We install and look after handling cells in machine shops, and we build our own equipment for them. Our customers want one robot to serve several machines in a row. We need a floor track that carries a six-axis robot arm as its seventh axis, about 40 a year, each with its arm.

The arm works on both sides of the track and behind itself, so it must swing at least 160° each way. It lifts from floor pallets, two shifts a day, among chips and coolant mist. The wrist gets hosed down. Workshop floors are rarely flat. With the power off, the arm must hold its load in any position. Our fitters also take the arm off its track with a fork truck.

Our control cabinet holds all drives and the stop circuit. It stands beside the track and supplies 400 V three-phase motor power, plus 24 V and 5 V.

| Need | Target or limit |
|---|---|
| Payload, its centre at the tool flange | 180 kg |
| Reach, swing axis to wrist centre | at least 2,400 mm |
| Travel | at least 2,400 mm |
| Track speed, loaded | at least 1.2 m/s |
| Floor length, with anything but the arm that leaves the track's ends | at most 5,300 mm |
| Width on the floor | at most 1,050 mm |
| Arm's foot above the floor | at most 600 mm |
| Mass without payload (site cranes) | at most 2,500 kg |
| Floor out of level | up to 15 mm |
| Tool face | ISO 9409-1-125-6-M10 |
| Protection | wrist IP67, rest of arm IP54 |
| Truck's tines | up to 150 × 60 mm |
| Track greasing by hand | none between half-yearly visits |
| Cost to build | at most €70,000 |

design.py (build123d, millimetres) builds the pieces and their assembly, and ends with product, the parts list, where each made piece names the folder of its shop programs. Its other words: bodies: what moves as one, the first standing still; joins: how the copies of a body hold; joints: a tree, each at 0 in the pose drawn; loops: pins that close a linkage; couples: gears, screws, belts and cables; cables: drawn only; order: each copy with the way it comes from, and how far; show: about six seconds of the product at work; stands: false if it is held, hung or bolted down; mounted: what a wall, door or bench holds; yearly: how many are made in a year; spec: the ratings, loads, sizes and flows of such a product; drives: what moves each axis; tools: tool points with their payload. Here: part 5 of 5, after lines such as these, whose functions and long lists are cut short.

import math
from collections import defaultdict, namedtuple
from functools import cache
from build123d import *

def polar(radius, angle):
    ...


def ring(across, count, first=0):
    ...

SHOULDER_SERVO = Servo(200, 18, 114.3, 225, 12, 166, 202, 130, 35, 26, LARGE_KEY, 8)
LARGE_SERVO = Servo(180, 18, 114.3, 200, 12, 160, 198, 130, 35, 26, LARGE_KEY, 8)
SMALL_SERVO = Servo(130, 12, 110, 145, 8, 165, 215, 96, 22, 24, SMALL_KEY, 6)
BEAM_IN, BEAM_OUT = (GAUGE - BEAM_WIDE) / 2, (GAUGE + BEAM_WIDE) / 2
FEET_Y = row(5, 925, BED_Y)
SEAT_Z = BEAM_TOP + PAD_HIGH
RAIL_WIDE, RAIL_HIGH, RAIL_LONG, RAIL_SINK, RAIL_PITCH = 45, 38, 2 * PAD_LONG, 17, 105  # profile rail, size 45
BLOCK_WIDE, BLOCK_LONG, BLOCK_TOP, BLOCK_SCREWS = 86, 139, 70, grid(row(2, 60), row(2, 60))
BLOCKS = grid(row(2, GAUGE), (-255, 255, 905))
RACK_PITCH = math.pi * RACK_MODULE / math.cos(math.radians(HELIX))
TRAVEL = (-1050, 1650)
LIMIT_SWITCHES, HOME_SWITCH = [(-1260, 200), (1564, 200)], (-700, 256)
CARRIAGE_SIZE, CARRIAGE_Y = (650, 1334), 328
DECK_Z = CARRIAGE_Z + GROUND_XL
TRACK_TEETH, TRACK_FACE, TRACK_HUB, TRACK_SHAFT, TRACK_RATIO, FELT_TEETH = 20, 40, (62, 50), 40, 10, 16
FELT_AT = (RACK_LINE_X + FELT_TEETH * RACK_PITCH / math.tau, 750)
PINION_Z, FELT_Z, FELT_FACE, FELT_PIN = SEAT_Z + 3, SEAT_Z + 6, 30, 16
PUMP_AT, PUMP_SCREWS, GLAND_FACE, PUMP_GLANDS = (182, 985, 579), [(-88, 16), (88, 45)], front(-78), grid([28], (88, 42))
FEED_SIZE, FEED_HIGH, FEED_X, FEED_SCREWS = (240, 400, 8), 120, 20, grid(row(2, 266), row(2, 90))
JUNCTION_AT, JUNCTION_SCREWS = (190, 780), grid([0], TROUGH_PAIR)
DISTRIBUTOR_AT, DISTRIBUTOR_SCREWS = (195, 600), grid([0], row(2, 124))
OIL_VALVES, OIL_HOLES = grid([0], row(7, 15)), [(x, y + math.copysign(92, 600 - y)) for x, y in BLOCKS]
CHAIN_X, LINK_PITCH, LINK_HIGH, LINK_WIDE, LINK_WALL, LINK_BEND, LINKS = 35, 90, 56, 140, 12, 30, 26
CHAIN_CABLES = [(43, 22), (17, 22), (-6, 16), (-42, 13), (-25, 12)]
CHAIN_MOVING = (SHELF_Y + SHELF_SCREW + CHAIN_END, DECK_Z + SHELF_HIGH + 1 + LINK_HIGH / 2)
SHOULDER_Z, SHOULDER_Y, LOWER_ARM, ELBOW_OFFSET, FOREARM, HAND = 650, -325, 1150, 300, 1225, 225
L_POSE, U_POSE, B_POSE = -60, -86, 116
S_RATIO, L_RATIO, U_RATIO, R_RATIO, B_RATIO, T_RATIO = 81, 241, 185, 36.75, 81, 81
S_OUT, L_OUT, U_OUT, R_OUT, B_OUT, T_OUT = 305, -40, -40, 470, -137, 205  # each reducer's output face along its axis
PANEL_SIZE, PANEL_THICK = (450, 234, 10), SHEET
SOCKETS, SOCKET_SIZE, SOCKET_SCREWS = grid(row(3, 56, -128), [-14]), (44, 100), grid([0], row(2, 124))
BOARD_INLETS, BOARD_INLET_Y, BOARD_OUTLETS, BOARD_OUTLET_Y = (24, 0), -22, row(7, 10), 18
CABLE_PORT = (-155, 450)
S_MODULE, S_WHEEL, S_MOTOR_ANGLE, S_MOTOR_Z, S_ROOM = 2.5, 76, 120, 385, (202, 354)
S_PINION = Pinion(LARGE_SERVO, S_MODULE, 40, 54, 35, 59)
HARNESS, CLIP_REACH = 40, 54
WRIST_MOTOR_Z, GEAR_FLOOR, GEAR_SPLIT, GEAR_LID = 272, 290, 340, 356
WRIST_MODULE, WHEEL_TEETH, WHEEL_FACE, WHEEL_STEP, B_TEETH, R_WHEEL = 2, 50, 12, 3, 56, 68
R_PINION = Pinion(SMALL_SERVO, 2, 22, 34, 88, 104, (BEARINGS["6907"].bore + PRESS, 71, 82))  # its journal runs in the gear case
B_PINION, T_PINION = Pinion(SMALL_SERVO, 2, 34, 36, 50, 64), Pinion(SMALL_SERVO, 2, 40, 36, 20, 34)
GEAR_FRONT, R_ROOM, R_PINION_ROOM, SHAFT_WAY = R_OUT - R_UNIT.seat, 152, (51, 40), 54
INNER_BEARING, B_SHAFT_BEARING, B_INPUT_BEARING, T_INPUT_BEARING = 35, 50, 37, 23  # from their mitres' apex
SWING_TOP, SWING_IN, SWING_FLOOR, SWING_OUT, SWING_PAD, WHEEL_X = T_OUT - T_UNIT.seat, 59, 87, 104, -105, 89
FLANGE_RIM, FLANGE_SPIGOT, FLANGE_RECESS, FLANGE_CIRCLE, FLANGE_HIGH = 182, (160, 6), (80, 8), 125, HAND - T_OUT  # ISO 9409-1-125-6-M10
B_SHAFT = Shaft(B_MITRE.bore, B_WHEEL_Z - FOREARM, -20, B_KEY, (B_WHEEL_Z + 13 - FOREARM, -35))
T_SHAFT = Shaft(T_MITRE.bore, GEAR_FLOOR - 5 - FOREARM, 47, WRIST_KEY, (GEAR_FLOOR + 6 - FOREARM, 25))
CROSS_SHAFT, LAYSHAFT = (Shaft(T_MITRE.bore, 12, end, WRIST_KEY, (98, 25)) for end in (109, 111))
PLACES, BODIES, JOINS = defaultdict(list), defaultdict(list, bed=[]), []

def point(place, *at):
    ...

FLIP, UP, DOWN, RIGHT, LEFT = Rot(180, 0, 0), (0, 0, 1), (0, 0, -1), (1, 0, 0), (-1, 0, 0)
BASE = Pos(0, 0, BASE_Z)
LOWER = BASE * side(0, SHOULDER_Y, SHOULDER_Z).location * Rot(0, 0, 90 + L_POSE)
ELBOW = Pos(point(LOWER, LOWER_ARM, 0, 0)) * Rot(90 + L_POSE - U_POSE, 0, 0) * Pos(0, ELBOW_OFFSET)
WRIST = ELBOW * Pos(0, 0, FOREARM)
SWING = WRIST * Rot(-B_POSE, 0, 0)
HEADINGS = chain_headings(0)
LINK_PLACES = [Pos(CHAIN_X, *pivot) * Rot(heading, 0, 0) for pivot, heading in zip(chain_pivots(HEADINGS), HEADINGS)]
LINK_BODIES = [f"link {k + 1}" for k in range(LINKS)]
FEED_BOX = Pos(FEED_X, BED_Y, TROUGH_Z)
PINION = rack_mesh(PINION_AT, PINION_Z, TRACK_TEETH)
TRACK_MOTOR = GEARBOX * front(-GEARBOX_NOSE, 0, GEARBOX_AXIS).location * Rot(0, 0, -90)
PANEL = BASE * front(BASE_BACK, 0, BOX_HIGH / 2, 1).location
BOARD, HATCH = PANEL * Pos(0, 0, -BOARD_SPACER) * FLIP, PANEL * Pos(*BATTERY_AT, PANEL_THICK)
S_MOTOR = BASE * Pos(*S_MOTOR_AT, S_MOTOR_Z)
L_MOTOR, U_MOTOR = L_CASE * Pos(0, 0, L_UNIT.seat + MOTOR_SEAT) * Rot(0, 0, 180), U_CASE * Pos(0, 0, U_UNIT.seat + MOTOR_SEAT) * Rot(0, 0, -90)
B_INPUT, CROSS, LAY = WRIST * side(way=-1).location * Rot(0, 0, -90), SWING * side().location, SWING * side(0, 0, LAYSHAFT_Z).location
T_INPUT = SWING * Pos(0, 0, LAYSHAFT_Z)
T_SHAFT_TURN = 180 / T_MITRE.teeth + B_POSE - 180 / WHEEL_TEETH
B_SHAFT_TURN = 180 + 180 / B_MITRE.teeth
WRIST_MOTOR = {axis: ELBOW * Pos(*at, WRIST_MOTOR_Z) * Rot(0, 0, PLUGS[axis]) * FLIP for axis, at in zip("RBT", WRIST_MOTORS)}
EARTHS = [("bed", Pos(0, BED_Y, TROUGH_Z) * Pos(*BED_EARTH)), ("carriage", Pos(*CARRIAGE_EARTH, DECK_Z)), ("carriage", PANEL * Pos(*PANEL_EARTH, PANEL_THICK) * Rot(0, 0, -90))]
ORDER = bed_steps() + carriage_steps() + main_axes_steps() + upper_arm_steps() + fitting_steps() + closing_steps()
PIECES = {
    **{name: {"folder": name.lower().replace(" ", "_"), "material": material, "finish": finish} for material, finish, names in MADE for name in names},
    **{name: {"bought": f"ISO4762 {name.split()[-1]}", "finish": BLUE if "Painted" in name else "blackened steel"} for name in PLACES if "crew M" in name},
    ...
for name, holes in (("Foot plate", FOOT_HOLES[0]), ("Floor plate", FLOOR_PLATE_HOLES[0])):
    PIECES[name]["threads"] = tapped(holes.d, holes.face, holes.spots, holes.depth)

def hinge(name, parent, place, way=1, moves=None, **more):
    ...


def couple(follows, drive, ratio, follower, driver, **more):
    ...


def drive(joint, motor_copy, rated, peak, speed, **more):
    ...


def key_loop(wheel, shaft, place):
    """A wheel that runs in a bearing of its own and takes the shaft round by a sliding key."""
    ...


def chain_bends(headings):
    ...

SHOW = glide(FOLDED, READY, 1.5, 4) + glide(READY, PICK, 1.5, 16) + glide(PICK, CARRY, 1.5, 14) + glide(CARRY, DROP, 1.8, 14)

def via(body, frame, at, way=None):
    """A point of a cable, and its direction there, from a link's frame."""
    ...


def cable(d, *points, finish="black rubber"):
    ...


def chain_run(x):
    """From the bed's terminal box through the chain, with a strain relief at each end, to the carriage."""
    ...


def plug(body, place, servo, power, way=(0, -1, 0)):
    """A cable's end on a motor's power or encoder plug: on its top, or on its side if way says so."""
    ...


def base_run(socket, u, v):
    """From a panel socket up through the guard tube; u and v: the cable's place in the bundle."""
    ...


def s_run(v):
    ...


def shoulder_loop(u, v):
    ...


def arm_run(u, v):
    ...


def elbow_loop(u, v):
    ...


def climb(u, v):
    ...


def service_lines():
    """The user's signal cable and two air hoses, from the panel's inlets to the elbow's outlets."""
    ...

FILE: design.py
def motor_cables(power):
    """One cable to each of the arm's motors: power and brake, or encoder."""
    sockets, (stout, large, small) = ((0, 1), (15, 13, 10)) if power else ((2, 2), (6, 6, 6))
    s, l, u, *wrist = [(24, 9), (24, -8), (0, 0), *ring(23.5, 3)] if power else [(10, 22), (10, -22), polar(15.5, 35), polar(10, 60), polar(15.5, 85), polar(15, 157)]
    port = [via("turret", BASE, (x, CABLE_PORT[0], CABLE_PORT[1] + (4 if power else -8)), RIGHT) for x in (150, 215)]
    out = [cable(large, *base_run(sockets[0], *s), *s_run(s[1]), plug("turret", S_MOTOR, LARGE_SERVO, power, LEFT)),
           cable(stout, *base_run(sockets[0], *l), via("turret", BASE, (60, -100, 460), (0.6, -1, 0)), *port, plug("turret", L_MOTOR, SHOULDER_SERVO, power, RIGHT))]
    for axis, spot in zip("URBT", (u, *wrist)):
        trunk = [*base_run(sockets[1], *spot), *climb(*spot)]
        if axis == "U":
            out.append(cable(large, *trunk, *u_arch(*spot), plug("elbow", U_MOTOR, LARGE_SERVO, power)))
        else:
            end = plug("elbow", WRIST_MOTOR[axis], SMALL_SERVO, power, DOWN)
            out.append(cable(small, *trunk, via("elbow", WRIST_MOTOR[axis], (0, 80 if power else 58, SMALL_SERVO.length + 4), DOWN), end))
    return out


def u_arch(u, v):
    return [via("elbow", ELBOW, (135, -5 - u, -5 + v), (1, -0.2, 0.1)), via("elbow", ELBOW, (245 - u, -120, 5 + v), (0.25, -1, 0))]


def oil_lines():
    """From the distributor's valves to each runner block, and to the felt gear's hollow axle."""
    deck, runs = Pos(0, 0, DECK_Z), []
    for (x, y), (_, hole) in sorted(zip(BLOCKS, OIL_HOLES), key=lambda pair: pair[0][::-1]):
        lane, way = DISTRIBUTOR_AT[1] + OIL_VALVES[len(runs)][1], math.copysign(1, y - hole)
        across = [((150, lane, 45), (-1, 0, -0.5)), ((60, lane, 5), LEFT), ((x + 60, lane, 5), LEFT)] if x < 0 else [((235, lane, 52), RIGHT)]
        runs.append([*across, ((x - 6, lane + way * 60, 14), (0, way, 0)), ((x, hole - way * 40, 18), (0, way, 0)), ((x, hole, -12), DOWN),
                     ((x, y - way * BLOCK_LONG / 2, -42), (0, way, 0))])
    lane = DISTRIBUTOR_AT[1] + OIL_VALVES[-1][1]
    runs.append([((150, lane, 45), (-1, 0, -0.5)), ((FELT_AT[0] + 40, FELT_AT[1], 22), LEFT), ((*FELT_AT, -5), DOWN)])
    return [cable(4, via("carriage", Pos(*DISTRIBUTOR_AT, DECK_Z), (*valve, 32), UP), *[via("carriage", deck, *spot) for spot in run], finish="white plastic")
            for valve, run in zip(OIL_VALVES, runs)]


WORLD, JUNCTION, GLANDS = Location(), Pos(*JUNCTION_AT, DECK_Z), Pos(*PUMP_AT) * GLAND_FACE.location
# Supplies, all from the cabinet, which holds the seven drives and the two-channel stop circuit that takes their torque off and drops the brakes:
#   400 V three-phase from each drive: 26 A (65 A peak) on 4 mm2 to the L motor, 16.5 A (41 A) on 2.5 mm2 to the track, S and U motors,
#     8.4 A (20 A) on 1 mm2 to the R, B and T motors
#   24 V, 9 A: the seven brakes (two cores in each motor's power cable), the lubricator, the two limit switches and the home switch
#   5 V, 1.5 A: the seven encoders, each on a cable of its own
#   3.6 V, 1 mA: the seven encoders' backup, from the battery through the backup board; the home switch sets the track's zero once
#   earth: a core in each power cable to its motor, and a stud each on bed, carriage and panel; the breakers and fuses of all rails are in the cabinet
# The cabinet's lines end in the bed's terminal box. Five cables run through the chain: two of arm power, arm encoders, track motor, carriage signals.
CABLES = [
    *[cable(d, *chain_run(x), via("carriage", PANEL, (*socket, PANEL_THICK + 96), DOWN)) for socket, (x, d) in zip(SOCKETS, CHAIN_CABLES)],
    cable(CHAIN_CABLES[3][1], *chain_run(CHAIN_CABLES[3][0]), plug("carriage", TRACK_MOTOR, LARGE_SERVO, True, UP)),
    cable(CHAIN_CABLES[4][1], *chain_run(CHAIN_CABLES[4][0]), via("carriage", WORLD, (60, 860, 490), (0.5, -0.7, -0.7)), via("carriage", JUNCTION, (-38, 30, 22), RIGHT)),
    cable(6, via("carriage", JUNCTION, (-38, -40, 22), LEFT), plug("carriage", TRACK_MOTOR, LARGE_SERVO, False)),
    cable(4, via("carriage", PANEL, (SOCKETS[2][0], SOCKETS[2][1] - 12, PANEL_THICK + 96), UP), via("carriage", JUNCTION, (0, -75, 30), (0, 1, 0))),
    cable(6, via("carriage", JUNCTION, (20, 0, 54), UP), via("carriage", GLANDS, (*PUMP_GLANDS[0], 18), DOWN)),
    *[cable(6, via("bed", FEED_BOX, (-104 + 8 * k, way * FEED_SIZE[1] / 2, 22), (0, way, 0)), via("bed", WORLD, (-110 + 12 * k, y - 90 - 90 * way, 150), (0, way, 0)),
            via("bed", WORLD, (22 - BEAM_IN, y - reach - 36, z - 30), UP),
            via("bed", WORLD, (18 - BEAM_IN, y - reach, z), (0, 1, 0)))
      for k, ((y, z), way, reach) in enumerate(zip((*LIMIT_SWITCHES, HOME_SWITCH), (-1, 1, -1), (52, 52, 32)))],
    cable(4, via("carriage", HATCH, (-30, 0, -30), DOWN), via("carriage", BOARD, (56, BOARD_INLET_Y, 80), LEFT), via("carriage", BOARD, (BOARD_INLETS[0], BOARD_INLET_Y, 8), DOWN)),
    *[cable(3, via("carriage", BOARD, (x + 1.25, BOARD_OUTLET_Y, 8), UP), via("carriage", BOARD, (-48, BOARD_OUTLET_Y + 4 * k, 45), LEFT),
            via("carriage", PANEL, (SOCKETS[2][0], -BOARD_OUTLET_Y - 4 * k, PANEL_THICK - 18), UP)) for k, x in enumerate(BOARD_OUTLETS)],
    *motor_cables(True), *motor_cables(False), *oil_lines(), *service_lines(),
    *[cable(5, via(body, lug, (20, 0, 3), RIGHT), via(body, *terminal), finish="#9bb02c plastic")
      for (body, lug), terminal in zip(EARTHS, ((FEED_BOX, (-FEED_SIZE[0] / 2, 0, 14), RIGHT), (JUNCTION, (-38, -60, 12), RIGHT), (JUNCTION, (-26, -75, 30), (0, 1, 0))))],
    cable(28, *[via("turret", BASE, (x, *CABLE_PORT), RIGHT) for x in (160, 215)], finish="black fabric"),
    cable(HARNESS, *shoulder_loop(0, 0), finish="grey fabric"), cable(HARNESS, shoulder_loop(0, 0)[-1], *arm_run(0, 0), elbow_loop(0, 0)[0], finish="black fabric"),
    cable(34, *s_run(17), finish="light grey fabric"), cable(56, *elbow_loop(0, 0), u_arch(0, 0)[0], finish="black fabric"), cable(40, *u_arch(0, 0), finish="light grey fabric"),
    cable(6, via("carriage", GLANDS, (*PUMP_GLANDS[1], 18), UP), via("carriage", WORLD, (220, 800, 510), (0, -1, -0.6)),
          via("carriage", WORLD, (205, 690, 470), (0, -1, -0.3)), via("carriage", Pos(*DISTRIBUTOR_AT, DECK_Z), (12, 20, 10), LEFT), finish="white plastic"),
]
product = {
    "name": "Floor track with six-axis robot arm",
    "yearly": 40,
    "pieces": PIECES,
    "bodies": dict(BODIES),
    "joins": JOINS,
    "joints": [
        {"name": "track", "type": "slide", "on": "bed", "moves": "carriage", "at": [0, CARRIAGE_Y, SEAT_Z + RAIL_HIGH], "axis": [0, 1, 0], "range": TRAVEL},
        hinge("S", "carriage", BASE * Pos(0, 0, S_OUT), moves="turret", range=[-180, 180]),
        hinge("L", "turret", LOWER, moves="lower arm", after={"U": 86, "R": 0, "B": 0}, range=[-60 - L_POSE, 76 - L_POSE]),
        hinge("U", "lower arm", LOWER * Pos(LOWER_ARM, 0), -1, "elbow", range=[-86 - U_POSE, 90 - U_POSE]),
        hinge("R", "elbow", ELBOW * Pos(0, 0, R_OUT), moves="forearm", after={"S": 0, "L": 0, "U": 86, "B": 0, "T": 0}, range=[-360, 360]),
        hinge("B", "forearm", CROSS, moves="hand", after={"S": 0, "L": 0, "U": 86, "R": 0, "T": 0}, range=[B_POSE - 130, B_POSE + 130]),
        hinge("T", "hand", SWING * Pos(0, 0, T_OUT), moves="flange", after={"S": 0, "L": 0, "U": 86, "R": 0, "B": 0}, range=[-360, 360]),
        hinge("pinion", "carriage", PINION), hinge("track rotor", "carriage", TRACK_MOTOR), hinge("felt gear", "carriage", Pos(*FELT_AT, FELT_Z)),
        hinge("S centre gear", "turret", BASE * Pos(0, 0, S_OUT)), hinge("S rotor", "turret", S_MOTOR),
        hinge("L rotor", "turret", L_MOTOR), hinge("U rotor", "elbow", U_MOTOR), hinge("R centre gear", "elbow", ELBOW * Pos(0, 0, GEAR_FRONT)),
        *[hinge(f"{axis} rotor", "elbow", place, -1) for axis, place in WRIST_MOTOR.items()],
        hinge("B input", "forearm", B_INPUT * Pos(0, 0, 50)), hinge("B shaft", "forearm", WRIST * Pos(0, 0, -B_SHAFT_BEARING), -1),
        hinge("B wheel", "elbow", ELBOW * Pos(0, 0, GEAR_SPLIT)), hinge("T input", "hand", T_INPUT * Pos(0, 0, 50)),
        hinge("layshaft", "hand", LAY * Pos(0, 0, 60)), hinge("cross wheel", "hand", CROSS * Pos(0, 0, SWING_OUT)),
        hinge("cross shaft", "forearm", CROSS * Pos(0, 0, INNER_BEARING)), hinge("T shaft", "forearm", WRIST * Pos(0, 0, INNER_BEARING)),
        hinge("T wheel", "elbow", ELBOW * Pos(0, 0, GEAR_FLOOR)),
        *[hinge(link, parent, place * Rot(0, 90, 0), limp=True, range=[-bend, LINK_BEND - bend])
          for link, parent, place, bend in zip(LINK_BODIES, ["bed", *LINK_BODIES], LINK_PLACES, chain_bends(HEADINGS))],
    ],

    "loops": [
        {"between": [LINK_BODIES[-1], "carriage"], "at": [CHAIN_X, *CHAIN_MOVING], "axis": [1, 0, 0]},
        key_loop("B wheel", "B shaft", WRIST * Rot(0, 0, B_SHAFT_TURN) * Pos(B_SHAFT.across / 2, 0, B_SHAFT.keys[0])),
        key_loop("cross wheel", "cross shaft", CROSS * Rot(0, 0, 90 + 180 / WHEEL_TEETH) * Pos(CROSS_SHAFT.across / 2, 0, CROSS_SHAFT.keys[0])),
        key_loop("T wheel", "T shaft", WRIST * Rot(0, 0, T_SHAFT_TURN) * Pos(T_SHAFT.across / 2, 0, T_SHAFT.keys[0])),
    ],
    "couples": [
        couple("pinion", "track", 360 / TRACK_TEETH / RACK_PITCH, "Track pinion-1", "Rack-1"),
        couple("felt gear", "track", 360 / FELT_TEETH / RACK_PITCH, "Felt gear-1", "Rack-1"),
        couple("track rotor", "pinion", TRACK_RATIO, "Track reducer input-1", "Track reducer output-1", unit=True),
        couple("S centre gear", "S", -S_RATIO, "S centre gear-1", "S reducer carrier-1", unit=True),
        couple("S rotor", "S centre gear", -S_WHEEL / S_PINION.teeth, "S pinion-1", "S centre gear-1"),
        couple("L rotor", "L", L_RATIO, "L input gear-1", "L reducer carrier-1", unit=True),
        couple("U rotor", "U", U_RATIO, "U input gear-1", "U reducer carrier-1", unit=True),
        couple("R centre gear", "R", R_RATIO, "R centre gear-1", "R reducer carrier-1", unit=True),
        couple("R rotor", "R centre gear", -R_WHEEL / R_PINION.teeth, "R pinion-1", "R centre gear-1"),
        couple("B input", "B", -B_RATIO, "B input gear-1", "B reducer carrier-1", unit=True),
        couple("B shaft", "B input", -1, "B mitre gear-1", "B input gear-1"),
        couple("B rotor", "B wheel", -B_TEETH / B_PINION.teeth, "B pinion-1", "B wheel-1"),
        couple("T input", "T", T_RATIO, "T input gear-1", "T reducer carrier-1", unit=True),
        couple("layshaft", "T input", -1, "T mitre gear-3", "T input gear-1"),
        couple("cross wheel", "layshaft", -1, "Wrist wheel-3", "Wrist wheel-2"),
        couple("T shaft", "cross shaft", -1, "T mitre gear-1", "T mitre gear-2"),
        couple("T rotor", "T wheel", -WHEEL_TEETH / T_PINION.teeth, "T pinion-1", "Wrist wheel-1"),
    ],
    "drives": [
        # The arm has no balancer. At full stretch with full payload L holds 9400 Nm: its motor gives 48 x 241 x 0.85 = 9830, its brake twice the load.
        # U holds 3740 Nm, and its motor gives 28 x 185 x 0.85 = 4400.
        # Rated torques hold up to 1500 rpm of the motors; the top speeds are run with a weakened field, at less torque.
        drive("track", "Large servo-1", 3100, 8000, 1330), drive("S", "Large servo-2", 3100, 7800, 125), drive("L", "Shoulder servo-1", 9700, 17500, 115),
        drive("U", "Large servo-3", 4200, 9300, 125), drive("R", "Small servo-1", 980, 2450, 182),
        drive("B", "Small servo-2", 1000, 2500, 175, **{"with": "R"}), drive("T", "Small servo-3", 600, 1500, 265, **{"with": "B"}),
    ],
    "tools": [{"on": "Tool flange-1", "at": point(SWING, 0, 0, HAND), "payload_kg": 180}],
    "cables": CABLES,
    "order": ORDER,
    "show": SHOW,
    "stands": False,
    "mounted": [f"Floor plate-{k + 1}" for k in range(2 * len(FEET_Y))],
    "spec": {"grams": 1970000,
             "volts": 400, "mates": [["Tool flange-1", f"PCD {FLANGE_CIRCLE}"]], "loads": [{"on": "Tool flange-1", "newtons": 1770}]},
}
